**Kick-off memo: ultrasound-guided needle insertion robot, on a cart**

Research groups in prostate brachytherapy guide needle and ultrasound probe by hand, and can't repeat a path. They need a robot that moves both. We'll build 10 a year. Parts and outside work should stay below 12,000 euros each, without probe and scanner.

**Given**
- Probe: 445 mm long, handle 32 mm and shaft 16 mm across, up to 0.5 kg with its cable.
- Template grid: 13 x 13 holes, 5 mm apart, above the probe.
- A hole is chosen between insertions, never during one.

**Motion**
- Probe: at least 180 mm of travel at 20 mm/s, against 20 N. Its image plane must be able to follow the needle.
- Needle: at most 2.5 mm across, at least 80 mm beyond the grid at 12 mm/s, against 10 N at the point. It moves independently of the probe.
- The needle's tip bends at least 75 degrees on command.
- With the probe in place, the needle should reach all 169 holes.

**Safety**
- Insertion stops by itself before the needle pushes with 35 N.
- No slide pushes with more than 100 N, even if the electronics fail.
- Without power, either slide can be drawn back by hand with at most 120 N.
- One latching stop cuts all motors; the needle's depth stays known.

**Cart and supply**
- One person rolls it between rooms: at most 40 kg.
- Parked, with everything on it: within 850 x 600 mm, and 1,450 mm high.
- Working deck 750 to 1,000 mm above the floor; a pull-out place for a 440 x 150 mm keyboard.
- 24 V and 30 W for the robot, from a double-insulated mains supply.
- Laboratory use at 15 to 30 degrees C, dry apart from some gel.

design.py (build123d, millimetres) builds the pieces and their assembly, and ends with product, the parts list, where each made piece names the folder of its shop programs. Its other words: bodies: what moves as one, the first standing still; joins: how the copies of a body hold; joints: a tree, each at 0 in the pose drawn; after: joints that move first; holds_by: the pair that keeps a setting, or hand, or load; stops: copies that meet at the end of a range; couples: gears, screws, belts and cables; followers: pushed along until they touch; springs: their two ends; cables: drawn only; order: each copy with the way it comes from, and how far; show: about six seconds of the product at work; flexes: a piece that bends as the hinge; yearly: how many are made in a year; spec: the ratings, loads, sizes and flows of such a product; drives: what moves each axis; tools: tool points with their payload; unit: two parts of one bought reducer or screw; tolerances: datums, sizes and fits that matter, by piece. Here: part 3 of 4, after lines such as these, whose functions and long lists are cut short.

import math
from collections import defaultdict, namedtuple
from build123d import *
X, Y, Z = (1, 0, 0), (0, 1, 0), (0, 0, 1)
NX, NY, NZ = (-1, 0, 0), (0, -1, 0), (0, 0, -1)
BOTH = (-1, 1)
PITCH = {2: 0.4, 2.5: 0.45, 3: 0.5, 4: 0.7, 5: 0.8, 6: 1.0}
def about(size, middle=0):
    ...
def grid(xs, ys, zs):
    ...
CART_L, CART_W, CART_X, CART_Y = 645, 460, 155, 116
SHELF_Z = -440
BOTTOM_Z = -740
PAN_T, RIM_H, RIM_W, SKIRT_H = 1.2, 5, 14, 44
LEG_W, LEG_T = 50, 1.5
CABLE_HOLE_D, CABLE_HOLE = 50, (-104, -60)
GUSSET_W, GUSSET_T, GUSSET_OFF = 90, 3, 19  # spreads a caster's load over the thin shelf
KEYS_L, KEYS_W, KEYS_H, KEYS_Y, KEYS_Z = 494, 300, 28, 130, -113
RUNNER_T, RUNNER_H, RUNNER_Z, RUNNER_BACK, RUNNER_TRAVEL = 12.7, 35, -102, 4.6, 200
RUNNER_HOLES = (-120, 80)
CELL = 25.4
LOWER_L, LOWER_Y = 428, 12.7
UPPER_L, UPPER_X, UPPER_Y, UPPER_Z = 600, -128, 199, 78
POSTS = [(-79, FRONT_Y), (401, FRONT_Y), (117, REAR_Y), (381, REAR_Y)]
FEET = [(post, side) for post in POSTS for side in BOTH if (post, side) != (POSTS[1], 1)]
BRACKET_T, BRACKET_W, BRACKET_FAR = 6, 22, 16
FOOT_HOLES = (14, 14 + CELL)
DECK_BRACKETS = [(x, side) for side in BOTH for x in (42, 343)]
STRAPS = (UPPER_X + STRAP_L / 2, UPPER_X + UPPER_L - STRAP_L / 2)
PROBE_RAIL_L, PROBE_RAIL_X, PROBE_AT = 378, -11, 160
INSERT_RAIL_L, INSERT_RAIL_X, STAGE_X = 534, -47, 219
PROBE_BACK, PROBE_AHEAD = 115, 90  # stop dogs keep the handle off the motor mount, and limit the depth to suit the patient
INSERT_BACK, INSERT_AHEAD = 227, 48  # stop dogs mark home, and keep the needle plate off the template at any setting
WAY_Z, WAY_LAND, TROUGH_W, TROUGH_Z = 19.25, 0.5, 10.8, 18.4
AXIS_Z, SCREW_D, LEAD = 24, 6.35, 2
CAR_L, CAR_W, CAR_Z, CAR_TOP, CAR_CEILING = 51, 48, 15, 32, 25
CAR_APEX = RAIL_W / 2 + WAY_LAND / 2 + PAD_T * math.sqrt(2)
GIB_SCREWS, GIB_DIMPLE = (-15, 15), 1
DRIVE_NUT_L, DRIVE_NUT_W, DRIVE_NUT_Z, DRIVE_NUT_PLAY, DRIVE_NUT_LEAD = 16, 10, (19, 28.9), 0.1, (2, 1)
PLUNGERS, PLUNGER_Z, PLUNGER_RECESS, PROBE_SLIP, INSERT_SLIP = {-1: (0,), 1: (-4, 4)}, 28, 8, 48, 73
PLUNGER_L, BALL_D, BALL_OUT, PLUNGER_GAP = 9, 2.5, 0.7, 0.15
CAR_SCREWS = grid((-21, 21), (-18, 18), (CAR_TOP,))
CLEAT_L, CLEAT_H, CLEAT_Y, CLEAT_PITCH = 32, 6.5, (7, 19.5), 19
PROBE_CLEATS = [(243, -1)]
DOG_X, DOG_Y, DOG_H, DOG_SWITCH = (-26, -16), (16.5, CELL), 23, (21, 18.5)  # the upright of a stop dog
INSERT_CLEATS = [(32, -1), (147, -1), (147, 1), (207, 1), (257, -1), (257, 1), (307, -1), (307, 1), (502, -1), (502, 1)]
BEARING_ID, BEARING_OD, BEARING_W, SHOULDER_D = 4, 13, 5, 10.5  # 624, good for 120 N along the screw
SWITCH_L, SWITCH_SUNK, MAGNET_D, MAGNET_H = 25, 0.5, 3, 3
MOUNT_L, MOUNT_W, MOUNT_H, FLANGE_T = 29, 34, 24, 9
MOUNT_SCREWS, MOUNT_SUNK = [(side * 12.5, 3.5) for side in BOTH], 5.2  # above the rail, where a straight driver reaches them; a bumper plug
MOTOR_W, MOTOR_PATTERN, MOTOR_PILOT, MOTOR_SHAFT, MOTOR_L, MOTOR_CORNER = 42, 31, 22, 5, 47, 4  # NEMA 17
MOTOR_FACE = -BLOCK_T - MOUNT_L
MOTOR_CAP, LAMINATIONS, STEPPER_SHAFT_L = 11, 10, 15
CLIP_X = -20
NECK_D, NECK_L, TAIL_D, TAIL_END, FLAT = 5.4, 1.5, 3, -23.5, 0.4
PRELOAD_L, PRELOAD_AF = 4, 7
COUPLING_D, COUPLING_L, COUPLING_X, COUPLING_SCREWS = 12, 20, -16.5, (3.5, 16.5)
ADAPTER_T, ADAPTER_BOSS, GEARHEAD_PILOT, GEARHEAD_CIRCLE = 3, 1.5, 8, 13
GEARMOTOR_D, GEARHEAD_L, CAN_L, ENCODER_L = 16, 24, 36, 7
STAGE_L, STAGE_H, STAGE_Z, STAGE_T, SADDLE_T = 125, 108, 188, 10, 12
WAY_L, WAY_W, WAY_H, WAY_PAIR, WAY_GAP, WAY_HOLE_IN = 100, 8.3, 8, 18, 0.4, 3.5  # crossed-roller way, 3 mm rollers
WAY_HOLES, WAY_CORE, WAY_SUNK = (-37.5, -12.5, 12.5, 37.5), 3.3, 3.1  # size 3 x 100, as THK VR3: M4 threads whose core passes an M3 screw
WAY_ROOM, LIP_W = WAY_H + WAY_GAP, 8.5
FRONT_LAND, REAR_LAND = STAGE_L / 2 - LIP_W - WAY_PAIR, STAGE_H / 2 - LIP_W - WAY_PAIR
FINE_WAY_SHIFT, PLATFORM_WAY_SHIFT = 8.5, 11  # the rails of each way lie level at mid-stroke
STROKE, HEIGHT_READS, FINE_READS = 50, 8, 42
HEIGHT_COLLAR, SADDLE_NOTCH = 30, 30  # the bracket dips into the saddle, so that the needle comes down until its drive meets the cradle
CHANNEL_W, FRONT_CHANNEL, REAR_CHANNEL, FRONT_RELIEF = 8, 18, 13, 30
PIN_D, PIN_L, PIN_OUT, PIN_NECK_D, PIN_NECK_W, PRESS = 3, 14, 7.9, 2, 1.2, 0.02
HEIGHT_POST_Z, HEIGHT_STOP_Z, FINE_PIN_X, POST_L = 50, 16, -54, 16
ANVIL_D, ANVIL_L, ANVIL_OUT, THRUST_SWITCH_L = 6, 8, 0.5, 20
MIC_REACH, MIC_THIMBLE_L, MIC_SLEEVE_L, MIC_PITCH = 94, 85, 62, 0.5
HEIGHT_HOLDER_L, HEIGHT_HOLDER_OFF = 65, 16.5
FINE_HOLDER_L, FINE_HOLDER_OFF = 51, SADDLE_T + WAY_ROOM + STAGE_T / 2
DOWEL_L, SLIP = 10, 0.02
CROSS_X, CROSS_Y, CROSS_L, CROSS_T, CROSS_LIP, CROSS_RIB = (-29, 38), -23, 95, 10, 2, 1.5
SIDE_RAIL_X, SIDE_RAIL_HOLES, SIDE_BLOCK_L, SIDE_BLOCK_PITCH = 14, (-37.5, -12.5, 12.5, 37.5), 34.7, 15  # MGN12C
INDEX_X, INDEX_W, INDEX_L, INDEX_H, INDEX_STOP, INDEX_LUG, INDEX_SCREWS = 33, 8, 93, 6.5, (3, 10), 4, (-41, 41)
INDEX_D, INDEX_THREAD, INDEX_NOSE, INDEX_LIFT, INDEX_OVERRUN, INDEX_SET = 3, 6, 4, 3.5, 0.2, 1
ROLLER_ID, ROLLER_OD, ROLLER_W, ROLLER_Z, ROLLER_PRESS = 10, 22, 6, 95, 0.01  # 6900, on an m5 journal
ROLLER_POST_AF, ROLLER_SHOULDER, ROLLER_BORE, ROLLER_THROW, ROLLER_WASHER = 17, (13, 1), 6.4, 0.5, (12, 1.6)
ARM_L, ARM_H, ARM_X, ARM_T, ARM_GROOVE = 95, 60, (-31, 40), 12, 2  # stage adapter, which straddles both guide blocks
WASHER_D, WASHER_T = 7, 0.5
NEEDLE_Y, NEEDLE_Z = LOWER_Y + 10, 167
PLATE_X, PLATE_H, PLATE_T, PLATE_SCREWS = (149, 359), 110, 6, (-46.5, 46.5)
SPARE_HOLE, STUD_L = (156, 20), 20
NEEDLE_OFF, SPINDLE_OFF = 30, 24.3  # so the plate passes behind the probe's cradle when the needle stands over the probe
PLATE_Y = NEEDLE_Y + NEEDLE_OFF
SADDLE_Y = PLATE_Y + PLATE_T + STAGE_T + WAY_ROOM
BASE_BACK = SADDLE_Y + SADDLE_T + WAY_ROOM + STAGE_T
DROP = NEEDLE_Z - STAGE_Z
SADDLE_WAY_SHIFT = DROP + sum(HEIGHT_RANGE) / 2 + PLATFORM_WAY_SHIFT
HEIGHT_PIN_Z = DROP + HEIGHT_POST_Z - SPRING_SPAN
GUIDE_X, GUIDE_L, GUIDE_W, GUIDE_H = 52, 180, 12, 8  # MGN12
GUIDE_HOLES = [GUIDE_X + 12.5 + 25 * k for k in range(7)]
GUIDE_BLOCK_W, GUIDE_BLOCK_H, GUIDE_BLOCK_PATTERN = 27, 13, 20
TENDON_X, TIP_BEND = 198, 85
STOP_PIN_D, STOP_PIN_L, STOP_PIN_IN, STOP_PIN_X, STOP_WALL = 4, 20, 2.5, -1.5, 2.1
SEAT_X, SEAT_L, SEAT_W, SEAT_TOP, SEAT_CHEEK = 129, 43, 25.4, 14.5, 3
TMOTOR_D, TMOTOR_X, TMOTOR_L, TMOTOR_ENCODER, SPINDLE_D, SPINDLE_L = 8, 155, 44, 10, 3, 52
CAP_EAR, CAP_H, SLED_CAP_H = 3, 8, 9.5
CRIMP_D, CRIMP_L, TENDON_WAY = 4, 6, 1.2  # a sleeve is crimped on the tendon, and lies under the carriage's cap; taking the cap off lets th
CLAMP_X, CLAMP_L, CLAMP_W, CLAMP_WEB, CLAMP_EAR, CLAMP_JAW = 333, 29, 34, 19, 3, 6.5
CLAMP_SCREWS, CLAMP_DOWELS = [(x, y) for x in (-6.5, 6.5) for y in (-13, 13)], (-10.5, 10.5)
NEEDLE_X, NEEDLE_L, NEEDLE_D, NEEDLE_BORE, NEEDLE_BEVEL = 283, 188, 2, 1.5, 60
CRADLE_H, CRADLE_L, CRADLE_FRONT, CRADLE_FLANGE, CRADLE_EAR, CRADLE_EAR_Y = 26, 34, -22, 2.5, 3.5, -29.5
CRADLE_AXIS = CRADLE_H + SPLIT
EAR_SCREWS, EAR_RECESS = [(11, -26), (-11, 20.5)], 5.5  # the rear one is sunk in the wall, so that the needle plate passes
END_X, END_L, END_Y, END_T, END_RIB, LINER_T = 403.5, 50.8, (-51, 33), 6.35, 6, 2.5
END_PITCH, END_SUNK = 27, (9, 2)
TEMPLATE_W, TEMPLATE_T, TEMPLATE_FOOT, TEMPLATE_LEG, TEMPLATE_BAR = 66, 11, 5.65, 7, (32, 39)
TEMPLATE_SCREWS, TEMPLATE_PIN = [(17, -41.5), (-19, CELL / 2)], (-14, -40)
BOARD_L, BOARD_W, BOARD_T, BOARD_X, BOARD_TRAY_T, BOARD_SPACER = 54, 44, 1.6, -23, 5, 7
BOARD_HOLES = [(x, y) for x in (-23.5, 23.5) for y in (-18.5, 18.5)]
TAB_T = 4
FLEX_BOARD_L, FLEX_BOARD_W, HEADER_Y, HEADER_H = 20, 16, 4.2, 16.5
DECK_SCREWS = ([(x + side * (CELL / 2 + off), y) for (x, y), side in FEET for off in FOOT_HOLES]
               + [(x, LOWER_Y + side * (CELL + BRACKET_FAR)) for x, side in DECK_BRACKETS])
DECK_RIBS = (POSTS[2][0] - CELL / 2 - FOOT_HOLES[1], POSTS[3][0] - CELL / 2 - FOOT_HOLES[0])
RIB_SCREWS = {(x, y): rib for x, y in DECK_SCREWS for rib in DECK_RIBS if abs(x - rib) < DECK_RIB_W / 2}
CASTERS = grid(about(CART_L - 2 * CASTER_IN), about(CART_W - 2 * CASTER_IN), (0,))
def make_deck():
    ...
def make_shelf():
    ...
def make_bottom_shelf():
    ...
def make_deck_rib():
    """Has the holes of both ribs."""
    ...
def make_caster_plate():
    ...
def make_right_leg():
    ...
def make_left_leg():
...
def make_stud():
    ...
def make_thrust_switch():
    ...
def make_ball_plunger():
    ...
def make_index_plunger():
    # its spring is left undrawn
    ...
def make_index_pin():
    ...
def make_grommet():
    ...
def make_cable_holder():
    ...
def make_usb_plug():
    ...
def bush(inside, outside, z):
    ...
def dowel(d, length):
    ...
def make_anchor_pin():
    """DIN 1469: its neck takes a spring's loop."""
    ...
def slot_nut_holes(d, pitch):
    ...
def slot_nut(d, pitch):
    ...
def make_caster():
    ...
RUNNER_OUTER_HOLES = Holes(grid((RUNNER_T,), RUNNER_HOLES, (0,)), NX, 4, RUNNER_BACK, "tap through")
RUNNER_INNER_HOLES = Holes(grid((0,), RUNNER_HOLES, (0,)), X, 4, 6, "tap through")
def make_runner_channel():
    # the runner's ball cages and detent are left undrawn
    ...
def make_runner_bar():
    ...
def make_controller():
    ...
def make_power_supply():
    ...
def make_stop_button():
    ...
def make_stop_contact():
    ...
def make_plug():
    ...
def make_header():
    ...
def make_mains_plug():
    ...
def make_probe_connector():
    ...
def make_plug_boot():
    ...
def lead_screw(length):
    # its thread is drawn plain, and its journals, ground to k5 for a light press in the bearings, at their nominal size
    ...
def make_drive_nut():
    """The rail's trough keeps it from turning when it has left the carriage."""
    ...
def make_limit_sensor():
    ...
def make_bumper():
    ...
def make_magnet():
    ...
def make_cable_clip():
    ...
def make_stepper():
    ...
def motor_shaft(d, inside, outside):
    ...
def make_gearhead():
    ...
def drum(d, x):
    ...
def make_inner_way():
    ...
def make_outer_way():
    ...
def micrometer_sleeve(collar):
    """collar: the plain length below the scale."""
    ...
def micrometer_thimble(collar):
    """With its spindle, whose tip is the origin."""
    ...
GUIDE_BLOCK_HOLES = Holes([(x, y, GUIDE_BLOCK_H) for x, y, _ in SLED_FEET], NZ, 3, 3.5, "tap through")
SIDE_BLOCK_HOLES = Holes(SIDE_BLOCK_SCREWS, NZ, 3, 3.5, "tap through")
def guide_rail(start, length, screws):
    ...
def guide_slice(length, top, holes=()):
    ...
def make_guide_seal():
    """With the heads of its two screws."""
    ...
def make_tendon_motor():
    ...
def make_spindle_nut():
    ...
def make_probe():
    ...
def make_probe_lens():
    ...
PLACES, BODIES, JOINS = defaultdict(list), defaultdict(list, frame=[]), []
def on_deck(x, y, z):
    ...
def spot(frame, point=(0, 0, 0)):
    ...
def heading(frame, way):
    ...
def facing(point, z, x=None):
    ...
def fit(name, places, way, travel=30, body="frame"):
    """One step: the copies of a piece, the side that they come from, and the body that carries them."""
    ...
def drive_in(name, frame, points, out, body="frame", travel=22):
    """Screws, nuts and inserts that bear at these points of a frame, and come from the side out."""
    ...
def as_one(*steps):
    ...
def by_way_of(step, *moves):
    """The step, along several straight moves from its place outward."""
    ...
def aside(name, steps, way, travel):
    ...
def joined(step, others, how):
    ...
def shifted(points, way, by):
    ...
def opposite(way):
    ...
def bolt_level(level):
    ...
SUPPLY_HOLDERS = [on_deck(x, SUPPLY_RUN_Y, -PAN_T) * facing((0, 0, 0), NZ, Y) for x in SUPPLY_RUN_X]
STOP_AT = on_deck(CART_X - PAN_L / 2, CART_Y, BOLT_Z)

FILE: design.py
def cart_steps():
    bottom, deck = on_deck(CART_X, CART_Y, BOTTOM_Z), on_deck(CART_X, CART_Y, 0)
    legs = (("Left leg", -1, -1, 0), ("Right leg", 1, -1, 90), ("Right leg", 1, 1, 180), ("Left leg", -1, 1, 270))
    hangers = [on_deck(CART_X + s * (KEYS_L / 2 + RUNNER_T), KEYS_Y + y, -PAN_T) * facing((0, 0, 0), (0, s, 0), NZ) * Rot(X=180) for s in BOTH for y in RUNNER_HOLES]
    stop = STOP_AT * facing((0, 0, 0), NX, Y)
    gussets = [bottom * Pos(x, y, -PAN_T - GUSSET_T) * Rot(Z=angle) * Pos(GUSSET_OFF, GUSSET_OFF, 0) for (x, y, _), angle in zip(CASTERS, (0, 270, 90, 180))]
    top = [fit("Deck", deck, Z), joined(fit("Hanger", hangers, NZ, 60), "Deck-1", "weld"),  # spot welds
           joined(fit("Deck rib", [on_deck(x, CART_Y, -PAN_T) for x in DECK_RIBS], NZ, 60), "Deck-1", "weld"),  # spot welds
           joined(fit("Grommet", on_deck(*CABLE_HOLE, 0), Z), "Deck-1", "snap"), joined(fit("Cable holder", SUPPLY_HOLDERS, NZ, 60), "Deck-1", "glue")]
    return [fit("Caster", [bottom * Pos(x, y, -PAN_T - GUSSET_T) * Rot(Z=0 if x < 0 else 180) for x, y, _ in CASTERS], Z),
            *aside("bottom", [fit("Bottom shelf", bottom, Z), joined(fit("Caster plate", gussets, NZ, 60), "Bottom shelf-1", "weld")], Z, 80),  # spot welds
            drive_in("Caster nut", bottom, CASTERS, Z),
            *[fit(name, deck * Pos(sx * CART_L / 2, sy * CART_W / 2, RIM_H) * Rot(Z=angle), (sx, sy, 0), 60) for name, sx, sy, angle in legs],
            *bolt_level(BOTTOM_Z), fit("Shelf", on_deck(CART_X, CART_Y, SHELF_Z), Z, 520), *bolt_level(SHELF_Z),
            *aside("deck", top, Z, 150),
            *bolt_level(0), fit("Stop button", stop, NX), by_way_of(fit("Stop contact", stop, X), (20, 0, 0), (0, 0, -60), (-80, 0, 0))]


def frame_steps():
    world = on_deck(0, 0, 0)
    feet = [on_deck(x + s * CELL / 2, y, 0) * Rot(Z=-90 * s) for (x, y), s in FEET]
    knees = [on_deck(x, y + s * CELL / 2, UPPER_Z) * facing((0, 0, 0), (0, s, 0), (s, 0, 0)) for x, y in POSTS for s in [1 if y < UPPER_Y else -1]]
    straps = [on_deck(x, UPPER_Y, UPPER_Z) * Rot(X=180) for x in STRAPS]
    shoes = [on_deck(x, LOWER_Y + s * CELL, 0) * Rot(Z=90 - 90 * s) for x, s in DECK_BRACKETS]
    tower = [fit("Upper beam", on_deck(UPPER_X, UPPER_Y, UPPER_Z + CELL / 2), Z),
             fit("Slot nut", [k * facing((0, 0, CELL / 2), Y, X) for k in knees] + [s * Pos(0, y, 0) for s in straps for y in about(CELL)], NX, UPPER_L + 20),
             *[fit("Beam bracket", k, NZ) for k in knees], *[drive_in("Frame screw", k, BRACKET_SLOT_HOLE.at, Y) for k in knees],
             fit("Joining plate", straps, NZ), *[drive_in("Plate screw", s, STRAP_HOLES.at, Z) for s in straps]]
    for (x, y), knee in zip(POSTS, knees):
        tower += [fit("Post", on_deck(x, y, 0) * Rot(Y=-90), heading(knee, NZ)), fit("Slot nut", knee * facing((0, BRACKET_FAR, 0), Z, Y), NZ, UPPER_Z),
                  drive_in("Frame screw", knee, BEAM_BRACKET_HOLES[0].at, Z)]
    tower.append(fit("Double slot nut", [f * facing((0, 0, sum(FOOT_HOLES) / 2), Y, Z) for f in feet], NZ, 60))
    for f in feet:
        tower += [fit("Foot bracket", f, heading(f, Y)), drive_in("Frame screw", f, FOOT_BRACKET_HOLES[1].at, Y)]
    bed = [fit("Lower beam", on_deck(0, LOWER_Y, CELL / 2), Z), fit("Slot nut", [s * facing((0, 0, CELL / 2), Y, X) for s in shoes], NX, LOWER_L)]
    for s in shoes:
        bed += [fit("Deck bracket", s, heading(s, Y)), drive_in("Frame screw", s, BRACKET_SLOT_HOLE.at, Y)]
    return [*aside("tower", tower, Z, 40), *aside("bed", bed, Z, 40),
            *[by_way_of(drive_in(name, world, points, NZ), (0, 0, -130), (CART_L, 0, 0))
              for name, points in (("Rib screw, thread lock", [(x, y, -PAN_T - LEG_T) for x, y in RIB_SCREWS]),
                                   ("Deck screw, thread lock", [(x, y, -PAN_T) for x, y in DECK_SCREWS if (x, y) not in RIB_SCREWS]))]]


PROBE_SLIDE, INSERT_SLIDE = on_deck(PROBE_RAIL_X, LOWER_Y, CELL), on_deck(INSERT_RAIL_X, UPPER_Y, UPPER_Z + CELL)
PROBE_CAR, INSERT_CAR = on_deck(PROBE_AT, LOWER_Y, CELL), on_deck(STAGE_X, UPPER_Y, UPPER_Z + CELL)
ON_AXIS = Pos(0, 0, AXIS_Z)
PROBE_RANGE, INSERT_RANGE = (-PROBE_BACK, PROBE_AHEAD), (-INSERT_BACK, INSERT_AHEAD)
# (home dog, far dog)
PROBE_DOGS, INSERT_DOGS = ((car * Pos(back - CAR_L / 2 - DOG_X[1], 0, 0), car * Pos(ahead + CAR_L / 2 - DOG_X[0], 0, 0))
                           for car, (back, ahead) in ((PROBE_CAR, PROBE_RANGE), (INSERT_CAR, INSERT_RANGE)))


def dog_steps(dog, side):
    """side: the end of the stroke that it sets. With its nut loose, it slides into the beam's slot."""
    face, back = DOG_X[::side]
    return [fit("Stop dog", dog, Z), drive_in("Limit sensor", dog, [(face + side * SWITCH_SUNK, *DOG_SWITCH)], (-side, 0, 0), travel=SWITCH_L + 5),
            fit("Sensor nut", dog * facing((back, *DOG_SWITCH), (side, 0, 0), Z), (side, 0, 0), 40),
            fit("Cleat screw", [dog * Pos(x, y, CLEAT_H) for x, y, _ in CLEAT_HOLES.at], Z), fit("Cleat nut", dog * Pos(0, CELL / 2, 0), NZ)]


def slide_steps(axis, slide, length, car, cleats, dogs, motor):
    name, rotor, carriage, shaft = axis.capitalize(), f"{axis} screw", f"{axis} carriage", slide * ON_AXIS
    seats = [slide * Pos(x, 0, 0) * Rot(Z=90 - 90 * s) for x, s in cleats]
    far, number = slide * Pos(length, 0, 0), len(PLACES["Carriage"]) + 1

    def bearing(x, way):
        place = shaft * facing((x, 0, 0), X)
        return as_one(fit("Bearing outer ring", place, way, 20), joined(fit("Bearing inner ring", place, way, 20, rotor), f"{name} lead screw-1", "press"))

    pads = [by_way_of(fit("Pad", car * facing((0, s * CAR_APEX, WAY_Z), (0, -s, -1), (s, 0, 0)), NZ, body=carriage), (0, -2 * s, -2), (CAR_L + 5, 0, 0)) for s in BOTH]
    magnets = [joined(drive_in("Magnet", car, shifted(h.at, h.along, MAGNET_H), opposite(h.along), carriage), f"Carriage-{number}", "glue") for h in MAGNET_HOLES]
    runner = [fit("Carriage", car, Z, body=carriage), pads[0], *aside(f"{axis} gib", [fit("Gib", car, Z, body=carriage), pads[1]], X, CAR_L + 5),
              drive_in("Gib screw, thread lock", car, shifted(GIB_DIMPLES.at, Y, 8 - GIB_DIMPLE), Y, carriage), *magnets,
              as_one(fit(f"{name} lead screw", shaft, NZ, body=rotor), fit(f"{name} drive nut", car, NZ, body=carriage)),
              *[drive_in(f"{name} ball plunger, thread lock", car, grid(xs, (s * (DRIVE_NUT_W / 2 + PLUNGER_GAP),), (PLUNGER_Z,)), (0, s, 0), carriage) for s, xs in PLUNGERS.items()]]
    cleat_nuts = [fit("Cleat nut", seat * Pos(0, CELL / 2, 0), X if spot(seat)[0] > spot(dogs[1])[0] else NX, UPPER_L) for seat in seats[::-1]]
    return [*aside(f"{axis} far dog", dog_steps(dogs[1], 1), X, 200), *cleat_nuts, fit("Cleat", seats, Z),
            fit("Cleat screw", [s * Pos(x, y, CLEAT_H) for s in seats for x, y, _ in CLEAT_HOLES.at], Z), fit(f"{name} rail", slide, X, length + 60),
            *aside(carriage, runner, NX, length), *aside(f"{axis} home dog", dog_steps(dogs[0], -1), NX, 160),
            bearing(-BEARING_W, NX), fit("Bearing block", slide, NX, 40), drive_in("Block screw", slide, shifted(BEARING_BLOCK_HOLES[1].at, X, 3.2), NX),
            bearing(BOSS_FACE, NX), fit("Preload nut, thread lock", shaft * facing((BOSS_FACE, 0, 0), NX), NX, 20, rotor),
            bearing(length, X), fit("End plate", far, X), drive_in("Block screw", far, shifted(END_PLATE_HOLES[1].at, NX, 3.2), X),
            *aside(f"{axis} motor", motor(shaft, rotor) + clip_steps(shaft), NX, 30),
            drive_in("Mount screw", slide, shifted(BLOCK_MOUNT_SCREWS, NX, MOUNT_SUNK), X), set_screw(shaft, rotor, 0, TAIL_D),
            *[joined(drive_in("Bumper", end, [BUMPER_AT], way, travel=10), f"{host}-{number}", "press") for end, way, host in ((slide, X, "Bearing block"), (far, NX, "End plate"))]]


def clip_steps(shaft):
    return [fit("Cable clip", shaft * facing((CLIP_X, -MOUNT_W / 2, 0), NY, X), NY), drive_in("Clip screw", shaft, [(CLIP_X, -MOUNT_W / 2 - 0.8, 0)], NY)]


def set_screw(shaft, rotor, which, d):
    return drive_in("Set screw, thread lock", shaft, [(COUPLING_X - COUPLING_SCREWS[which], d / 2 - FLAT + 4, 0)], Y, rotor, 16)


def coupling_place(shaft):
    return shaft * Pos(COUPLING_X, 0, 0) * Rot(Y=-90)


def stepper_steps(shaft, rotor):
    face = shaft * Pos(MOTOR_FACE, 0, 0)
    return [as_one(fit("Stepper motor", face, NX), fit("Stepper shaft", face, NX, body=rotor)),
            fit("Stepper coupling", coupling_place(shaft), X, body=rotor), set_screw(shaft, rotor, 1, MOTOR_SHAFT),
            fit("Motor mount", shaft, X, 40), drive_in("Motor screw", shaft, MOTOR_SCREWS, X)]


def gearmotor_steps(shaft, rotor):
    face, nose = shaft * Pos(MOTOR_FACE, 0, 0), shaft * Pos(MOTOR_FACE - ADAPTER_T, 0, 0)
    tray = [fit("Board tray", shaft, Z), drive_in("Small insert", shaft, [(BOARD_X + x, y, MOTOR_W / 2 + BOARD_TRAY_T) for x, y in BOARD_HOLES], Z)]
    joined(tray[1], "Board tray-1", "press")
    return [as_one(fit("Insertion gearhead", nose, NX), fit("Insertion motor", nose, NX), fit("Insertion encoder", nose, NX), fit("Gearhead shaft", nose, NX, body=rotor)),
            fit("Gearmotor plate", face, X), drive_in("Gearhead screw", face, shifted(GEARHEAD_SCREWS, NX, 2), X),
            fit("Gearmotor coupling", coupling_place(shaft), X, body=rotor), set_screw(shaft, rotor, 1, TAIL_D),
            fit("Motor mount", shaft, X, 40), drive_in("Motor screw", shaft, [m for m in MOTOR_SCREWS if m[2] < 0], X),
            *tray, drive_in("Tray screw", shaft, shifted([m for m in MOTOR_SCREWS if m[2] > 0], X, TAB_T), X)]


SADDLE = on_deck(STAGE_X, SADDLE_Y, STAGE_Z)
PLATFORM, BASE = SADDLE * Pos(0, -WAY_ROOM, DROP), SADDLE * Pos(0, SADDLE_T + WAY_ROOM, 0)
HEIGHT_HOLDER = PLATFORM * Pos(0, -STAGE_T, STAGE_H / 2)
FINE_HOLDER = SADDLE * Pos(-STAGE_L / 2, 0, 0) * Rot(Y=-90)
HEIGHT_TIP = SADDLE * Pos(0, HEIGHT_AXIS_Y, ANVIL_Z + ANVIL_OUT)
FINE_TIP = FINE_HOLDER * Pos(0, FINE_HOLDER_OFF, ANVIL_OUT)
HEIGHT_SPRINGS = [SADDLE * Pos(s * FRONT_CHANNEL, -4, HEIGHT_PIN_Z + PIN_D / 2) for s in BOTH]
CROSS = INSERT_CAR * Pos(0, 0, CAR_TOP)
ROLLER, INDEX_BAR = CROSS * Pos(0, ROLLER_Y, ROLLER_FOOT), CROSS * Pos(INDEX_X, CROSS_Y, CROSS_T)
ARM = on_deck(STAGE_X, BASE_BACK, ARM_Z)
BASE_HOLDER = BASE * facing((16.5, STAGE_T, 42), Y, NZ)
ARM_HOLDER, INDEX = ARM * Pos(-18, 36, ARM_FOOT) * Rot(Z=180), ARM * Pos(INDEX_X, ARM_REACH, ARM_FOOT)
FINE_SPRINGS = [SADDLE * facing((FINE_PIN_X + PIN_D / 2, SADDLE_T + 4, s * REAR_CHANNEL), X) for s in BOTH]


def pins(frame, points, out, host, body):
    return joined(drive_in("Anchor pin", frame, shifted(points, out, PIN_OUT - PIN_L), out, body), host, "press")


def posts(frame, holes, body):
    return drive_in("Spring post, thread lock", frame, shifted(holes.at, holes.along, POST_L - PIN_OUT), holes.along, body)


def way_steps(places, shift, body, way, screws):
    steps = [as_one(fit("Inner way", place, way, body="saddle"), fit("Outer way", place * Pos(0, 0, along), way, body=body)) for place, along in zip(places, shift)]
    return steps + [drive_in("Way screw", SADDLE, shifted(screws.at, way, WAY_H - WAY_SUNK), way, "saddle")]


def micrometer_steps(name, head, holder_place, length, offset, tip, reads, body, thimble):
    out = heading(holder_place, Z)
    holes = holder_holes(length, offset, False)
    sleeve = fit(f"{head} sleeve", tip * Pos(0, 0, MIC_REACH - reads), out, 100, body)
    return [fit(name, holder_place, NY, 50, body), drive_in("Tongue screw, thread lock", holder_place, shifted(holes[1].at, Y, 3), NY, body),
            as_one(joined(sleeve, f"{name}-1", "clamp"), fit(f"{head} thimble", tip, out, 100, thimble)),
            drive_in("Pinch screw", holder_place, shifted(holes[-2].at, NX, 3.2), X, body)]


def cross_steps():
    carriage, base = "insertion carriage", "stage base"
    rails = [CROSS * Pos(s * SIDE_RAIL_X, CROSS_Y, CROSS_T) * Rot(Z=90) for s in BOTH]
    washer = ROLLER * Pos(ROLLER_THROW, 0, -ROLLER_WASHER[1])
    outrigger = [fit("Cross base", CROSS, Z, body=carriage),
                 *aside("roller", [fit("Roller post", ROLLER, Z, body=carriage),
                                   as_one(joined(fit("Roller inner ring", ROLLER, NZ, 10, carriage), "Roller post-1", "press"), fit("Roller outer ring", ROLLER, NZ, 10, "roller"))], NZ, 20),
                 fit("Roller washer", washer, NZ, body=carriage), drive_in("Roller screw", washer, [(0, 0, 0)], NZ, carriage, 60)]
    steps = [*aside("cross base", outrigger, Z, 70), drive_in("Cross screw", CROSS, shifted(CROSS_SCREWS, NZ, CROSS_HOLES[1].depth), Z, carriage)]
    for rail_place in rails:
        guide = as_one(fit("Side rail", rail_place, Z, body=carriage), fit("Side block", rail_place * Pos(COLUMN, 0, 0), Z, body=base))
        free, covered = (grid([x for x in SIDE_RAIL_HOLES if (abs(x - COLUMN) < SIDE_BLOCK_L / 2) == under], (0,), (GUIDE_H - 4.5,)) for under in (False, True))
        steps += [guide, drive_in("Guide screw", rail_place, free, Z, carriage),
                  {**drive_in("Guide screw", rail_place, covered, Z, carriage), "aside": {guide["put"][1]: [0, -SIDE_BLOCK_L, 0]}}]
    lugs = grid((0,), INDEX_SCREWS, (INDEX_LUG,))
    return [*steps, fit("Index bar", INDEX_BAR, Z, body=carriage), drive_in("Index washer", INDEX_BAR, lugs, Z, carriage),
            drive_in("Side screw", INDEX_BAR, shifted(lugs, Z, WASHER_T), Z, carriage)]


def stage_steps():
    front = [SADDLE * facing((s * FRONT_LAND, 0, SADDLE_WAY_SHIFT), (0, 0, -s), (s, 0, 0)) for s in BOTH]
    rear = [SADDLE * facing((FINE_WAY_SHIFT, SADDLE_T, s * REAR_LAND), (-s, 0, 0), (0, 0, s)) for s in BOTH]
    base = "stage base"
    fine_head = micrometer_steps("Fine bracket", "Micrometer", FINE_HOLDER, FINE_HOLDER_L, FINE_HOLDER_OFF, FINE_TIP, FINE_READS, "saddle", "fine thimble")
    mic_stop = fit("Micrometer stop", FINE_HOLDER * Pos(0, FINE_HOLDER_OFF, FINE_HOLDER_L), X, 100, "saddle")  # over the spindle and stem
    fine_head[2:3] = aside("fine head", [fine_head[2], joined(mic_stop, "Micrometer sleeve-1", "press")], NX, 100)
    height_head = micrometer_steps("Height bracket", "Height", HEIGHT_HOLDER, HEIGHT_HOLDER_L, HEIGHT_HOLDER_OFF, HEIGHT_TIP, HEIGHT_READS, "platform", "height thimble")
    stage = [fit("Saddle", SADDLE, Z, body="saddle"),
             pins(SADDLE, SADDLE_HOLES[3].at, NY, "Saddle-1", "saddle"), pins(SADDLE, SADDLE_HOLES[4].at, Y, "Saddle-1", "saddle"),
             joined(fit("Anvil", HEIGHT_TIP * Pos(0, 0, -ANVIL_L), Z, body="saddle"), "Saddle-1", "press"), *fine_head[:2],
             *way_steps(rear, [s * 2 * FINE_WAY_SHIFT for s in BOTH], base, Y, SADDLE_HOLES[1]), fit("Stage spring", FINE_SPRINGS, Y, body="saddle"),
             *aside("base", [fit("Stage base", BASE, Y, body=base), pins(BASE, BASE_HOLES[2].at, NY, "Stage base-1", base),
                             joined(drive_in("Dowel", BASE, shifted(BASE_DOWELS.at, NY, DOWEL_L / 2), Y, base), "Stage base-1", "press"),
                             fit("Thrust switch, thread lock", FINE_TIP, NX, body=base)], Y, 30),
             drive_in("Table screw", BASE, shifted(BASE_WAY_SCREWS, NY, TABLE_SUNK), Y, base),
             drive_in("Mesh screw, thread lock", BASE, shifted(BASE_HOLES[4].at, Z, LIP_W - 8), NZ, base), posts(BASE, BASE_POSTS, base),
             *way_steps(front, [s * (SADDLE_WAY_SHIFT - PLATFORM_WAY_SHIFT - DROP) for s in BOTH], "platform", NY, SADDLE_HOLES[0]), fit("Stage spring", HEIGHT_SPRINGS, NY, body="saddle"),
             *aside("platform", [fit("Platform", PLATFORM, NY, body="platform"), pins(PLATFORM, PLATFORM_HOLES[2].at, Y, "Platform-1", "platform")], NY, 30),
             drive_in("Table screw", PLATFORM, shifted(PLATFORM_WAY_SCREWS, Y, TABLE_SUNK), NY, "platform"),
             drive_in("Mesh screw, thread lock", PLATFORM, shifted(PLATFORM_HOLES[-1].at, NX, LIP_W - 8), X, "platform"), posts(PLATFORM, PLATFORM_POSTS, "platform"),
             *height_head, *fine_head[2:],
             fit("Stage adapter", ARM, Y, body=base), drive_in("Adapter screw", ARM, shifted(ARM_HOLES[0].at, Y, ARM_T), Y, base),
             joined(fit("Cable holder", BASE_HOLDER, Y, body=base), "Stage base-1", "glue"), joined(fit("Cable holder", ARM_HOLDER, Z, body=base), "Stage adapter-1", "glue")]
    return [*aside("stage", stage, Z, 60), drive_in("Side screw", ARM, shifted(ARM_CLAMPS, NZ, ARM_FOOT_HOLES[1].depth), Z, base),
            as_one(fit("Index plunger", INDEX, Z, body=base), fit("Index pin", INDEX, Z, body="index pin"))]


PLATE = on_deck(0, PLATE_Y, NEEDLE_Z) * Rot(X=90)
NEEDLE = on_deck(NEEDLE_X, NEEDLE_Y, NEEDLE_Z) * Rot(X=180)  # it bends toward the probe
TENDON_MOTOR = on_deck(TMOTOR_X, PLATE_Y - SPINDLE_OFF, NEEDLE_Z)
CRIMP = on_deck(TENDON_X + CRIMP_X[1], NEEDLE_Y, NEEDLE_Z)


def needle_drive_steps():
    seat, sled, clamp = (PLATE * Pos(x, 0, 0) for x in (SEAT_X, TENDON_X, CLAMP_X))
    fixed, moving = "platform", "tendon carriage"

    def level(points, z):
        return [(x, y, z) for x, y in points]

    guide = as_one(fit("Guide rail", PLATE, NY, body=fixed), fit("Guide block", sled, NY, body=moving),
                   *[fit(name, [sled * Rot(Z=angle) * Pos(x, 0, 0) for angle in (180, 0)], NY, body=moving) for name, x in (("Guide end cap", 18.2), ("Guide seal", 21.45))])
    holder_group = [fit("Motor holder", seat, NY, body=fixed),
                    joined(drive_in("Insert", PLATE, grid(GUIDE_HOLES[2:4], (0,), (GUIDE_H,)), NZ, fixed), "Motor holder-1", "press")]
    motor = as_one(joined(fit("Tendon motor", TENDON_MOTOR, NY, body=fixed), ["Motor holder-1", "Motor cap-1"], "clamp"), fit("Tendon encoder", TENDON_MOTOR, NY, body=fixed),
                   fit("Tendon spindle", TENDON_MOTOR, NY, body="tendon screw"), fit("Spindle nut", sled * Pos(0, 0, SPINDLE_OFF), NY, body=moving))
    drive = [fit("Needle plate", PLATE, NY, body=fixed), joined(drive_in("Dowel", clamp, shifted(CLAMP_SEATS.at, NZ, DOWEL_L / 2), Z, fixed), "Needle plate-1", "press"),
             joined(drive_in("Stop pin", PLATE, [(*STOP_PIN_AT, GUIDE_BLOCK_H + STOP_PIN_IN - STOP_PIN_L)], Z, fixed), "Needle plate-1", "press"),
             guide, {**drive_in("Guide screw", PLATE, grid(GUIDE_HOLES[4:], (0,), (GUIDE_H - 4.5,)), Z, fixed), "aside": {copy: [-70, 0, 0] for copy in guide["put"][1:]}},
             *aside("holder", holder_group, NY, 20), drive_in("Motor screw", PLATE, grid(GUIDE_HOLES[2:4], (0,), (0,)), NZ, fixed),
             fit("Tendon carriage", sled, NY, body=moving), joined(drive_in("Insert", sled, level(SLED_SCREWS, SPLIT_LOW), Z, moving), "Tendon carriage-1", "press"),
             drive_in("Long pan screw", sled, SLED_FEET, Z, moving), motor,
             fit("Motor cap", seat, NY, body=fixed), drive_in("Cap screw", seat, level(SEAT_SCREWS, SPLIT_HIGH + CAP_EAR), Z, fixed),
             fit("Needle clamp", clamp, NY, body=fixed), joined(drive_in("Insert", clamp, level(CLAMP_SCREWS, JAW_LOW), Z, fixed), "Needle clamp-1", "press"),
             drive_in("Clamp screw", clamp, level(CLAMP_SCREWS, PLATE_BACK), NZ, fixed),
             *[fit("Clamp nut", [clamp * Pos(x, y, CLAMP_EAR) for x, y in CLAMP_SCREWS if y * s > 0], NY, 6, fixed) for s in BOTH]]
    studs = grid((STAGE_X,), PLATE_SCREWS, (0,))
    return [drive_in("Stud", PLATE, shifted(studs, Z, STUD_L - PLATE_T - STAGE_T), Z, fixed), *aside("needle drive", drive, NY, 60), drive_in("Plate nut", PLATE, studs, Z, fixed)]


def needle_steps():
    clamp, sled, moving = PLATE * Pos(CLAMP_X, 0, 0), PLATE * Pos(TENDON_X, 0, 0), "tendon carriage"
    return [as_one(joined(fit("Needle", NEEDLE, X, NEEDLE_L, "platform"), ["Needle clamp-1", "Clamp cap-1"], "clamp"),
                   fit("Needle flexure", NEEDLE, X, body="platform"), fit("Needle tip", NEEDLE, X, body="needle tip")), fit("Clamp cap", clamp, NY, body="platform"),
            drive_in("Pan screw", clamp, [(x, y, JAW_HIGH + CAP_EAR) for x, y in CLAMP_SCREWS], Z, "platform"),
            fit("Tendon stop", CRIMP, NY, body=moving), fit("Carriage cap", sled, NY, body=moving),
            drive_in("Pan screw", sled, [(x, y, SPLIT_HIGH + CAP_EAR) for x, y in SLED_SCREWS], Z, moving)]


CRADLE = PROBE_CAR * Pos(0, 0, CAR_TOP)
PROBE_Z = CELL + CAR_TOP + CRADLE_AXIS


def roll_to(y, z):
    """Turns the probe's image plane through this line along x."""
    return -math.degrees(math.atan2(y - LOWER_Y, z - PROBE_Z))


PROBE = on_deck(0, LOWER_Y, PROBE_Z) * Rot(X=roll_to(NEEDLE_Y, NEEDLE_Z))
END_BLOCK = on_deck(END_X, LOWER_Y, CELL)

def probe_steps():
    body = "probe carriage"
    return [fit("Cradle half", CRADLE, Z, body=body), joined(drive_in("Small insert", CRADLE, [(x, y, CRADLE_H) for x, y in EAR_SCREWS], Z, body), "Cradle half-1", "press"),
            drive_in("Pan screw", CRADLE, [(x, y, CRADLE_FLANGE) for x, y, _ in CAR_SCREWS], Z, body),
            by_way_of(as_one(fit("Probe", PROBE, Z, body="probe"), fit("Probe lens", PROBE, Z, body="probe")), (-65, 0, 0), (0, 0, 60)),
            fit("Cradle cap", CRADLE * Pos(0, 0, 2 * CRADLE_AXIS) * Rot(Y=180), Z, body=body),
            *[by_way_of(drive_in("Ear screw", CRADLE, [(x, y, 2 * CRADLE_AXIS - CRADLE_H + CRADLE_EAR)], Z, body), (0, 0, 10), (0, math.copysign(20, y), 0), (0, 0, 30)) for x, y in EAR_SCREWS]]


def template_steps():
    top, side = END_BLOCK * Pos(0, 0, END_T), END_BLOCK * facing((0, -CELL, -CELL / 2), NY, X)
    group = [fit("End block", END_BLOCK, Z), joined(fit("Dowel", top * Pos(*TEMPLATE_PIN, -6), Z), "End block-1", "press"),
             fit("Template", top, Z), drive_in("Template screw", top, [(x, y, TEMPLATE_FOOT) for x, y in TEMPLATE_SCREWS], Z)]
    return [fit("Block nut", side, X, 60), fit("Liner", side, NY), *aside("template", group, Z, 60), drive_in("End block screw", END_BLOCK, shifted(END_SIDE_SCREWS, Y, END_SUNK[1]), NY)]


BOARD = INSERT_SLIDE * ON_AXIS * Pos(BOARD_X, 0, MOTOR_W / 2 + BOARD_TRAY_T + BOARD_SPACER)
FLEX_BOARD = on_deck(114, 34, 208) * Rot(Y=35)
MOTOR_PLUG, LIMIT_PLUG = on_deck(-192, -70, 23) * Rot(X=15), on_deck(-96, -60, -176) * Rot(Y=-100) * Rot(X=90)
SERVO_PLUG = on_deck(-177, 200, 2) * Rot(Y=-90)
CONTROLLER_AT, BRICK_AT = on_deck(316, 200, SHELF_Z), on_deck(75, 294, SHELF_Z)
# The tendon drive's lead hangs in a loop from mid-stroke, and runs on in the beam's slot; the other two holders relieve the board's sockets
LOOP_HOLDERS = [on_deck(x, UPPER_Y, UPPER_Z) * facing((0, 0, 0), NZ, way) for x, way in ((165, NX), (-40, Y))]
LEAD_HOLDERS = [on_deck(UPPER_X + 8, UPPER_Y + y, UPPER_Z + CELL) * Rot(Z=180) for y in (4, 19)]
MAINS_PLUG, PROBE_PLUG = on_deck(300, 230, BOTTOM_Z) * Rot(Z=180), on_deck(-20, 60, BOTTOM_Z)
SERVO_USB, STEPPER_USB = on_deck(20, 260, BOTTOM_Z), on_deck(170, 280, BOTTOM_Z) * Rot(Z=180)


def wiring_steps():
    keys = on_deck(CART_X, KEYS_Y, KEYS_Z)
    runners = [on_deck(CART_X + s * KEYS_L / 2, KEYS_Y, RUNNER_Z) * Rot(Y=90 - 90 * s) for s in BOTH]
    drawer = [fit("Keyboard tray", keys, Z, body="keyboard tray")]
    for r in runners:
        drawer += [as_one(fit("Runner bar", r, heading(r, X), body="keyboard tray"), fit("Runner channel", r, heading(r, X))),
                   drive_in("Deck screw, thread lock", r, shifted(RUNNER_INNER_HOLES.at, NX, PAN_T), NX, "keyboard tray")]
    return [fit("Spacer", [BOARD * Pos(x, y, -BOARD_SPACER) for x, y in BOARD_HOLES], Z), fit("Servo board", BOARD, Z),
            drive_in("Board screw", BOARD, [(x, y, BOARD_T) for x, y in BOARD_HOLES], Z),
            by_way_of(joined(fit("Cable holder", LOOP_HOLDERS, NZ), "Upper beam-1", "glue"), (0, 0, -10), (0, 80, 0)),
            by_way_of(joined(fit("Cable holder", LEAD_HOLDERS, Z), "Upper beam-1", "glue"), (0, 0, 3), (-60, 0, 0)),
            *aside("drawer", drawer, NZ, 50), *[drive_in("Deck screw, thread lock", r, shifted(RUNNER_OUTER_HOLES.at, X, LEG_T), X) for r in runners],
            joined(fit("Stepper controller", CONTROLLER_AT, Z), "Shelf-1", "rests"), joined(fit("Power supply", BRICK_AT, Z), "Shelf-1", "rests"),
            *aside("adapter", [fit("Adapter board", FLEX_BOARD, NY, body="platform"),
                               joined(fit("Header", FLEX_BOARD * Pos(0, HEADER_Y, BOARD_T), heading(FLEX_BOARD, Z), body="platform"), "Adapter board-1", "solder")], NY, 120),
            as_one(fit("Plug", MOTOR_PLUG, NY), fit("Plug boot", MOTOR_PLUG, NY)),
            *[as_one(fit(name, place, way, 90), fit(f"{name} boot", [place, place * Rot(Z=180)], way)) for name, place, way in (("Limit plug", LIMIT_PLUG, NY), ("Servo plug", SERVO_PLUG, NX))],
            *[by_way_of(joined(fit(name, place, Z), "Bottom shelf-1", "rests"), (0, 0, 40), (0, -CART_W, 0))
              for name, place in (("Mains plug", MAINS_PLUG), ("Probe connector", PROBE_PLUG), ("Servo USB plug", SERVO_USB), ("Stepper USB plug", STEPPER_USB))]]


ORDER = [*cart_steps(), *frame_steps(),
         *slide_steps("probe", PROBE_SLIDE, PROBE_RAIL_L, PROBE_CAR, PROBE_CLEATS, PROBE_DOGS, stepper_steps),
         *slide_steps("insertion", INSERT_SLIDE, INSERT_RAIL_L, INSERT_CAR, INSERT_CLEATS, INSERT_DOGS, gearmotor_steps),
         *template_steps(), *probe_steps(), *cross_steps(), *stage_steps(), *needle_drive_steps(), *needle_steps(), *wiring_steps()]


def copies(name, piece):
    return [place * piece for place in PLACES[name]]


if __name__ == "__main__":
    assembly = Compound(children=[
        *copies("Deck", make_deck()),  # Deck
        *copies("Deck rib", make_deck_rib()),  # Deck rib
        *copies("Shelf", make_shelf()),  # Shelf
        *copies("Bottom shelf", make_bottom_shelf()),  # Bottom shelf
        *copies("Caster plate", make_caster_plate()),  # Caster plate
        *copies("Left leg", make_left_leg()),  # Left leg
        *copies("Right leg", make_right_leg()),  # Right leg
        *copies("Hanger", make_hanger()),  # Hanger
        *copies("Keyboard tray", make_keyboard_tray()),  # Keyboard tray
        *copies("Post", make_post()),  # Post
        *copies("Lower beam", make_lower_beam()),  # Lower beam
        *copies("Upper beam", make_upper_beam()),  # Upper beam
        *copies("Foot bracket", make_foot_bracket()),  # Foot bracket
        *copies("Deck bracket", make_deck_bracket()),  # Deck bracket
        *copies("Beam bracket", make_beam_bracket()),  # Beam bracket
        *copies("Joining plate", make_joining_plate()),  # Joining plate
        *copies("Probe rail", make_probe_rail()),  # Probe rail
        *copies("Insertion rail", make_insertion_rail()),  # Insertion rail
        *copies("Carriage", make_carriage()),  # Carriage
        *copies("Gib", make_gib()),  # Gib
        *copies("Pad", make_pad()),  # Pad
        *copies("Cleat", make_cleat()),  # Cleat
        *copies("Stop dog", make_stop_dog()),  # Stop dog
        *copies("Bearing block", make_bearing_block()),  # Bearing block
        *copies("End plate", make_end_plate()),  # End plate
        *copies("Motor mount", make_motor_mount()),  # Motor mount
        *copies("Gearmotor plate", make_gearmotor_plate()),  # Gearmotor plate
        *copies("Stepper coupling", make_stepper_coupling()),  # Stepper coupling
        *copies("Gearmotor coupling", make_gearmotor_coupling()),  # Gearmotor coupling
        *copies("Preload nut, thread lock", make_preload_nut()),  # Preload nut, thread lock
        *copies("Cross base", make_cross_base()),  # Cross base
        *copies("Index bar", make_index_bar()),  # Index bar
        *copies("Roller post", make_roller_post()),  # Roller post
        *copies("Stage adapter", make_stage_adapter()),  # Stage adapter
        *copies("Stage base", make_stage_base()),  # Stage base
        *copies("Saddle", make_saddle()),  # Saddle
        *copies("Platform", make_platform()),  # Platform
        *copies("Height bracket", make_height_bracket()),  # Height bracket
        *copies("Fine bracket", make_fine_bracket()),  # Fine bracket
        *copies("Micrometer stop", make_micrometer_stop()),  # Micrometer stop
        *copies("Stage spring", make_stage_spring()),  # Stage spring
        *copies("Needle plate", make_needle_plate()),  # Needle plate
        *copies("Motor holder", make_motor_holder()),  # Motor holder
        *copies("Motor cap", make_motor_cap()),  # Motor cap
        *copies("Tendon carriage", make_tendon_carriage()),  # Tendon carriage
        *copies("Carriage cap", make_carriage_cap()),  # Carriage cap
        *copies("Needle clamp", make_needle_clamp()),  # Needle clamp
        *copies("Clamp cap", make_clamp_cap()),  # Clamp cap
        *copies("Cradle half", make_cradle_half()),  # Cradle half
        *copies("Cradle cap", make_cradle_cap()),  # Cradle cap
        *copies("End block", make_end_block()),  # End block
        *copies("Liner", make_liner()),  # Liner
        *copies("Template", make_template()),  # Template
        *copies("Board tray", make_board_tray()),  # Board tray
        *copies("Servo board", make_servo_board()),  # Servo board
        *copies("Adapter board", make_adapter_board()),  # Adapter board
        *copies("Caster", make_caster()),  # Caster
        *copies("Runner channel", make_runner_channel()),  # Runner channel
        *copies("Runner bar", make_runner_bar()),  # Runner bar
        *copies("Stepper controller", make_controller()),  # Stepper controller
        *copies("Power supply", make_power_supply()),  # Power supply
        *copies("Stop button", make_stop_button()),  # Stop button
        *copies("Stop contact", make_stop_contact()),  # Stop contact
        *copies("Plug", make_plug()),  # Plug
        *copies("Plug boot", make_plug_boot()),  # Plug boot
        *copies("Limit plug", make_plug()),  # Limit plug
        *copies("Limit plug boot", make_plug_boot()),  # Limit plug boot
        *copies("Servo plug", make_plug()),  # Servo plug
        *copies("Servo plug boot", make_plug_boot()),  # Servo plug boot
        *copies("Header", make_header()),  # Header
        *copies("Mains plug", make_mains_plug()),  # Mains plug
        *copies("Servo USB plug", make_usb_plug()),  # Servo USB plug
        *copies("Stepper USB plug", make_usb_plug()),  # Stepper USB plug
        *copies("Grommet", make_grommet()),  # Grommet
        *copies("Cable holder", make_cable_holder()),  # Cable holder
        *copies("Thrust switch, thread lock", make_thrust_switch()),  # Thrust switch, thread lock
        *copies("Index plunger", make_index_plunger()),  # Index plunger
        *copies("Index pin", make_index_pin()),  # Index pin
        *copies("Probe ball plunger, thread lock", make_ball_plunger()),  # Probe ball plunger, thread lock
        *copies("Insertion ball plunger, thread lock", make_ball_plunger()),  # Insertion ball plunger, thread lock
        *copies("Probe connector", make_probe_connector()),  # Probe connector
        *copies("Probe lead screw", lead_screw(PROBE_RAIL_L)),  # Probe lead screw
        *copies("Probe drive nut", make_drive_nut()),  # Probe drive nut
        *copies("Insertion lead screw", lead_screw(INSERT_RAIL_L)),  # Insertion lead screw
        *copies("Insertion drive nut", make_drive_nut()),  # Insertion drive nut
        *copies("Bearing inner ring", bush(BEARING_ID, 6.9, (0, BEARING_W))),  # Bearing inner ring
        *copies("Bearing outer ring", bush(7.2, BEARING_OD, (0, BEARING_W))),  # Bearing outer ring
        *copies("Roller inner ring", bush(ROLLER_ID, 13.8, (0, ROLLER_W))),  # Roller inner ring
        *copies("Roller outer ring", bush(14.1, ROLLER_OD, (0, ROLLER_W))),  # Roller outer ring
        *copies("Limit sensor", make_limit_sensor()),  # Limit sensor
        *copies("Sensor nut", nut(5)),  # Sensor nut
        *copies("Bumper", make_bumper()),  # Bumper
        *copies("Magnet", make_magnet()),  # Magnet
        *copies("Cable clip", make_cable_clip()),  # Cable clip
        *copies("Stepper motor", make_stepper()),  # Stepper motor
        *copies("Stepper shaft", motor_shaft(MOTOR_SHAFT, 37.9, STEPPER_SHAFT_L)),  # Stepper shaft
        *copies("Insertion gearhead", make_gearhead()),  # Insertion gearhead
        *copies("Insertion motor", drum(GEARMOTOR_D, (-GEARHEAD_L - CAN_L, -GEARHEAD_L))),  # Insertion motor
        *copies("Insertion encoder", drum(GEARMOTOR_D, about(ENCODER_L, -GEARHEAD_L - CAN_L - ENCODER_L / 2))),  # Insertion encoder
        *copies("Gearhead shaft", motor_shaft(TAIL_D, 11.9, 12)),  # Gearhead shaft
        *copies("Inner way", make_inner_way()),  # Inner way
        *copies("Outer way", make_outer_way()),  # Outer way
        *copies("Micrometer sleeve", micrometer_sleeve(0)),  # Micrometer sleeve
        *copies("Micrometer thimble", micrometer_thimble(0)),  # Micrometer thimble
        *copies("Height sleeve", micrometer_sleeve(HEIGHT_COLLAR)),  # Height sleeve
        *copies("Height thimble", micrometer_thimble(HEIGHT_COLLAR)),  # Height thimble
        *copies("Guide rail", guide_rail(GUIDE_X, GUIDE_L, GUIDE_HOLES)),  # Guide rail
        *copies("Guide block", guide_slice(32.4, GUIDE_BLOCK_H, [GUIDE_BLOCK_HOLES])),  # Guide block
        *copies("Guide end cap", guide_slice(4, GUIDE_BLOCK_H - 0.3)),  # Guide end cap
        *copies("Guide seal", make_guide_seal()),  # Guide seal
        *copies("Side rail", guide_rail(-CROSS_L / 2, CROSS_L, SIDE_RAIL_HOLES)),  # Side rail
        *copies("Side block", guide_slice(SIDE_BLOCK_L, GUIDE_BLOCK_H, [SIDE_BLOCK_HOLES])),  # Side block
        *copies("Tendon motor", make_tendon_motor()),  # Tendon motor
        *copies("Tendon encoder", drum(TMOTOR_D, (-TMOTOR_L, TMOTOR_ENCODER - TMOTOR_L))),  # Tendon encoder
        *copies("Tendon spindle", drum(SPINDLE_D, (-7.9, SPINDLE_L))),  # Tendon spindle
        *copies("Spindle nut", make_spindle_nut()),  # Spindle nut
        *copies("Needle", needle_length((0, FLEXURE[0]))),  # Needle
        *copies("Needle flexure", needle_length(FLEXURE)),  # Needle flexure
        *copies("Needle tip", needle_length((FLEXURE[1], NEEDLE_L))),  # Needle tip
        *copies("Tendon stop", drum(CRIMP_D, (-CRIMP_L, 0))),  # Tendon stop
        *copies("Probe", make_probe()),  # Probe
        *copies("Probe lens", make_probe_lens()),  # Probe lens
        *copies("Slot nut", slot_nut(6, 0)),  # Slot nut
        *copies("Double slot nut", slot_nut(6, CELL)),  # Double slot nut
        *copies("Cleat nut", slot_nut(4, CLEAT_PITCH)),  # Cleat nut
        *copies("Block nut", slot_nut(4, END_PITCH)),  # Block nut
        *copies("Spacer", bush(2.7, 5, (0, BOARD_SPACER))),  # Spacer
        *copies("Insert", bush(3, INSERT_D[3], (-INSERT_L, 0))),  # Insert
        *copies("Small insert", bush(2.5, INSERT_D[2.5], (-INSERT_L, 0))),  # Small insert
        *copies("Anchor pin", make_anchor_pin()),  # Anchor pin
        *copies("Dowel", dowel(PIN_D, DOWEL_L)),  # Dowel
        *copies("Stop pin", dowel(STOP_PIN_D, STOP_PIN_L)),  # Stop pin
        *copies("Anvil", dowel(ANVIL_D, ANVIL_L)),  # Anvil
        *copies("Caster nut", nut(10)),  # Caster nut
        *copies("Leg nut", nut(8)),  # Leg nut
        *copies("Clamp nut", nut(3)),  # Clamp nut
        *copies("Leg bolt", make_leg_bolt()),  # Leg bolt
        *copies("Frame screw", screw("ISO7380", 6, 12)),  # Frame screw
        *copies("Plate screw", screw("ISO7380", 6, 10)),  # Plate screw
        *copies("Deck screw, thread lock", screw("ISO7380", 4, 6)),  # Deck screw, thread lock
        *copies("Rib screw, thread lock", screw("ISO7380", 4, 8)),  # Rib screw, thread lock
        *copies("Cleat screw", screw("ISO7380", 4, 14)),  # Cleat screw
        *copies("Block screw", screw("ISO4762", 3, 12)),  # Block screw
        *copies("Mount screw", screw("ISO4762", 3, 10)),  # Mount screw
        *copies("Motor screw", screw("ISO4762", 3, 12)),  # Motor screw
        *copies("Tray screw", screw("ISO4762", 3, 16)),  # Tray screw
        *copies("Gearhead screw", screw("ISO4762", 2, 5)),  # Gearhead screw
        *copies("Set screw, thread lock", screw("ISO4026", 3, 4)),  # Set screw, thread lock
        *copies("Mesh screw, thread lock", screw("ISO4026", 3, 8)),  # Mesh screw, thread lock
        *copies("Gib screw, thread lock", screw("ISO4026", 3, 8)),  # Gib screw, thread lock
        *copies("Spring post, thread lock", screw("ISO4026", 3, POST_L)),  # Spring post, thread lock
        *copies("Clip screw", screw("ISO7380", 3, 6)),  # Clip screw
        *copies("Way screw", screw("ISO4762", 3, 10)),  # Way screw
        *copies("Guide screw", screw("ISO4762", 3, 8)),  # Guide screw
        *copies("Table screw", screw("ISO4762", 4, 10)),  # Table screw
        *copies("Tongue screw, thread lock", screw("ISO4762", 3, 6)),  # Tongue screw, thread lock
        *copies("Pinch screw", screw("ISO4762", 3, 16)),  # Pinch screw
        *copies("Adapter screw", screw("ISO4762", 5, 20)),  # Adapter screw
        *copies("Cross screw", screw("ISO4762", 3, 12)),  # Cross screw
        *copies("Side screw", screw("ISO4762", 3, 10)),  # Side screw
        *copies("Roller screw", screw("ISO4762", 6, 50)),  # Roller screw
        *copies("Roller washer", bush(ROLLER_BORE, ROLLER_WASHER[0], (0, ROLLER_WASHER[1]))),  # Roller washer
        *copies("Index washer", bush(3.2, WASHER_D, (0, WASHER_T))),  # Index washer
        *copies("Stud", make_stud()),  # Stud
        *copies("Plate nut", nut(4)),  # Plate nut
        *copies("Clamp screw", screw("ISO4762", 3, 16)),  # Clamp screw
        *copies("Pan screw", screw("ISO7045", 3, 8)),  # Pan screw
        *copies("Long pan screw", screw("ISO7045", 3, 10)),  # Long pan screw
        *copies("Cap screw", screw("TAPPING", 2.9, 9.5)),  # Cap screw
        *copies("Ear screw", screw("ISO4762", 2.5, 8)),  # Ear screw
        *copies("Board screw", screw("ISO7045", 2.5, 12)),  # Board screw
        *copies("Template screw", screw("ISO7380", 5, 12)),  # Template screw
        *copies("End block screw", screw("ISO7380", 4, 14)),  # End block screw
    ])


# ================================================================ product
SHEET, PROFILE, ALLOY, STAINLESS = "steel DC01", "aluminium 6063-T6", "aluminium 6061-T6", "stainless steel 303"
SILVER, BLACK_ANODISED, BLACK_PAINT, SATIN = "aluminium", "black anodised", "black paint", "#c4c6c6 paint"
BLACK, DARK_GREY, WHITE, ORANGE, ZINC = "black plastic", "#303032 plastic", "white plastic", "#ff5a0a plastic", "zinc steel"
RUNNER = "ball-bearing drawer slide 35 x 12.7 x 300 with hold-in detent"
STOP = "emergency stop button 16 mm, latching, two poles normally closed, 24 V 3 A"
PLUG, SENSOR_PLUG, BOARD_PLUG = (f"in-line plug and socket, {poles} poles, keyed, 5 A, with boot" for poles in (6, 4, 8))
PROBE_SCREW, INSERT_SCREW = (f"lead screw 6.35 x 2 lead, {length} between journals, with notched bronze nut" for length in (PROBE_RAIL_L, INSERT_RAIL_L))
STEPPER = f"stepper motor NEMA 17, 47 long, 1.2 A, 0.32 N m, 200 steps, shaft 5 cut to {STEPPER_SHAFT_L} with flat"
GEARMOTOR = "DC motor 16 mm 24 V 10 W with 29:1 gearhead, 0.17 N m, and encoder"
# At 0.46 mN m, gearhead (73%) and spindle (22%) give 59 N; the tip takes 30 N to bend, 38 with the wire's friction
TENDON_DRIVE = "DC motor 8 mm 12 V 0.5 W with 64:1 gearhead, thrust bearings for 60 N, 100-count encoder and M3 x 0.5 lead screw with brass nut"
WAY = "crossed roller guide 3 x 100"
MICROMETER = "micrometer head 0-50 mm, 0.5 mm a turn, stem 12"
LONG_MICROMETER = f"{MICROMETER}, long sleeve"
GUIDE = "linear guide MGN12H, rail 180"
SIDE_GUIDE = f"linear guide MGN12C, light preload, rail {CROSS_L}"
INDEX_PLUNGER = f"spring index plunger M{INDEX_THREAD} with knob, hardened pin {INDEX_D}, stroke {INDEX_LIFT}"
ULTRASOUND = "transrectal ultrasound probe 7.5 MHz with linear array"
STEERABLE = "steerable needle 2.0 x 188 of superelastic nitinol tube, laser-notched, bevel ground, electropolished, with PET sleeve and welded tendon"


def thread(male, d, pitch, start, end):
    return {"male": male, "d": d, "pitch": pitch, "from": list(start), "to": list(end)}


def threads(patterns):
    return [thread(False, h.d, PITCH[h.d], a, b) for h in patterns if h.kind.startswith("tap") for a, b in zip(h.at, shifted(h.at, h.along, h.depth))]


def made(folder, material, finish, holes=()):
    return {"folder": folder, "material": material, "finish": finish, **({"threads": threads(holes)} if holes else {})}


def bought(name, finish, material, grams, tapped=()):
    return {"bought": name, "finish": finish, "material": material, "grams": grams, **({"threads": tapped} if tapped else {})}


def slot_nut_entry(d, pitch):
    name = f"T-slot nut for 6.5 slot, {f'2 x M{d} at {pitch}' if pitch else f'M{d}'}"
    return bought(name, "blackened steel", "steel", round(4 + 0.3 * pitch), threads([slot_nut_holes(d, pitch)]))


def ball_plunger_entry(springs):
    return bought(f"ball plunger M4 x {PLUNGER_L}, ball {BALL_D}, {springs} N", "blackened steel", "steel", 0.7, [thread(True, 4, PITCH[4], (0, 0, 0), (0, 0, PLUNGER_L))])


JOURNAL_THREAD = thread(True, BEARING_ID, PITCH[4], (BOSS_FACE + 1, 0, 0), (BOSS_FACE - PRELOAD_L - 0.5, 0, 0))
PIECES = {
    "Deck": made("deck", SHEET, BLACK_PAINT),
    "Deck rib": made("deck_rib", SHEET, BLACK_PAINT),
    "Shelf": made("shelf", SHEET, BLACK_PAINT),
    "Bottom shelf": made("bottom_shelf", SHEET, BLACK_PAINT),
    "Caster plate": made("caster_plate", SHEET, BLACK_PAINT),
    "Left leg": made("left_leg", SHEET, BLACK_PAINT),
    "Right leg": made("right_leg", SHEET, BLACK_PAINT),
    "Hanger": made("hanger", SHEET, BLACK_PAINT),
    "Keyboard tray": made("keyboard_tray", SHEET, BLACK_PAINT),
    "Post": made("post", PROFILE, SILVER),
    "Lower beam": made("lower_beam", PROFILE, SILVER),
    "Upper beam": made("upper_beam", PROFILE, SILVER),
    "Foot bracket": made("foot_bracket", PROFILE, SILVER, FOOT_BRACKET_HOLES),
    "Deck bracket": made("deck_bracket", PROFILE, SILVER, DECK_BRACKET_HOLES),
    "Beam bracket": made("beam_bracket", PROFILE, SILVER),
    "Joining plate": made("joining_plate", ALLOY, SILVER),
    "Probe rail": made("probe_rail", ALLOY, BLACK_ANODISED, rail_holes(PROBE_RAIL_L)),
    "Insertion rail": made("insertion_rail", ALLOY, BLACK_ANODISED, rail_holes(INSERT_RAIL_L)),
    "Carriage": made("carriage", ALLOY, SILVER, CAR_HOLES),
    "Gib": made("gib", ALLOY, SILVER),
    "Pad": made("pad", "PTFE", WHITE),
    "Cleat": made("cleat", ALLOY, SILVER),
    "Stop dog": made("stop_dog", ALLOY, BLACK_ANODISED, [DOG_THREAD]),
    "Bearing block": made("bearing_block", ALLOY, BLACK_ANODISED, BEARING_BLOCK_HOLES),
    "End plate": made("end_plate", ALLOY, BLACK_ANODISED, END_PLATE_HOLES),
    "Motor mount": made("motor_mount", ALLOY, BLACK_ANODISED, MOUNT_HOLES),
    "Gearmotor plate": made("gearmotor_plate", ALLOY, BLACK_ANODISED, GEARMOTOR_PLATE_HOLES),
    "Stepper coupling": made("stepper_coupling", STAINLESS, "stainless steel", [COUPLING_HOLES]),
    "Gearmotor coupling": made("gearmotor_coupling", STAINLESS, "stainless steel", [COUPLING_HOLES]),
    "Preload nut, thread lock": made("preload_nut", STAINLESS, "stainless steel", [PRELOAD_THREAD]),
    "Cross base": made("cross_base", ALLOY, BLACK_ANODISED, CROSS_HOLES),
    "Index bar": made("index_bar", STAINLESS, "stainless steel"),
    "Roller post": made("roller_post", STAINLESS, "stainless steel"),
    "Stage adapter": made("stage_adapter", ALLOY, BLACK_ANODISED, ARM_FOOT_HOLES),
    "Stage base": made("stage_base", ALLOY, BLACK_ANODISED, BASE_HOLES),

    "Saddle": made("saddle", ALLOY, BLACK_ANODISED, SADDLE_HOLES),
    "Platform": made("platform", ALLOY, BLACK_ANODISED, PLATFORM_HOLES),
    "Height bracket": made("height_bracket", ALLOY, BLACK_ANODISED, holder_holes(HEIGHT_HOLDER_L, HEIGHT_HOLDER_OFF, True)),
    "Fine bracket": made("fine_bracket", ALLOY, BLACK_ANODISED, holder_holes(FINE_HOLDER_L, FINE_HOLDER_OFF, False)),
    "Micrometer stop": made("micrometer_stop", "acetal (POM)", WHITE),
    "Stage spring": made("stage_spring", "spring steel", "steel"),
    "Needle plate": made("needle_plate", ALLOY, BLACK_ANODISED, PLATE_HOLES),
    "Motor holder": made("motor_holder", "PETG", ORANGE),
    "Motor cap": made("motor_cap", "PETG", ORANGE),
    "Tendon carriage": made("tendon_carriage", "PETG", ORANGE),
    "Carriage cap": made("carriage_cap", "PETG", ORANGE),
    "Needle clamp": made("needle_clamp", "PETG", DARK_GREY),
    "Clamp cap": made("clamp_cap", "PETG", DARK_GREY),
    "Cradle half": made("cradle_half", "PETG", ORANGE),
    "Cradle cap": made("cradle_cap", "PETG", ORANGE),
    "End block": made("end_block", ALLOY, SILVER, END_BLOCK_HOLES),
    "Liner": made("liner", "acetal (POM)", WHITE),
    "Template": made("template", "resin", ORANGE),
    "Board tray": made("board_tray", "PETG", BLACK),
    "Servo board": made("servo_board", "FR4", "#1f6b3a plastic"),
    "Adapter board": made("adapter_board", "FR4", "#1f6b3a plastic"),
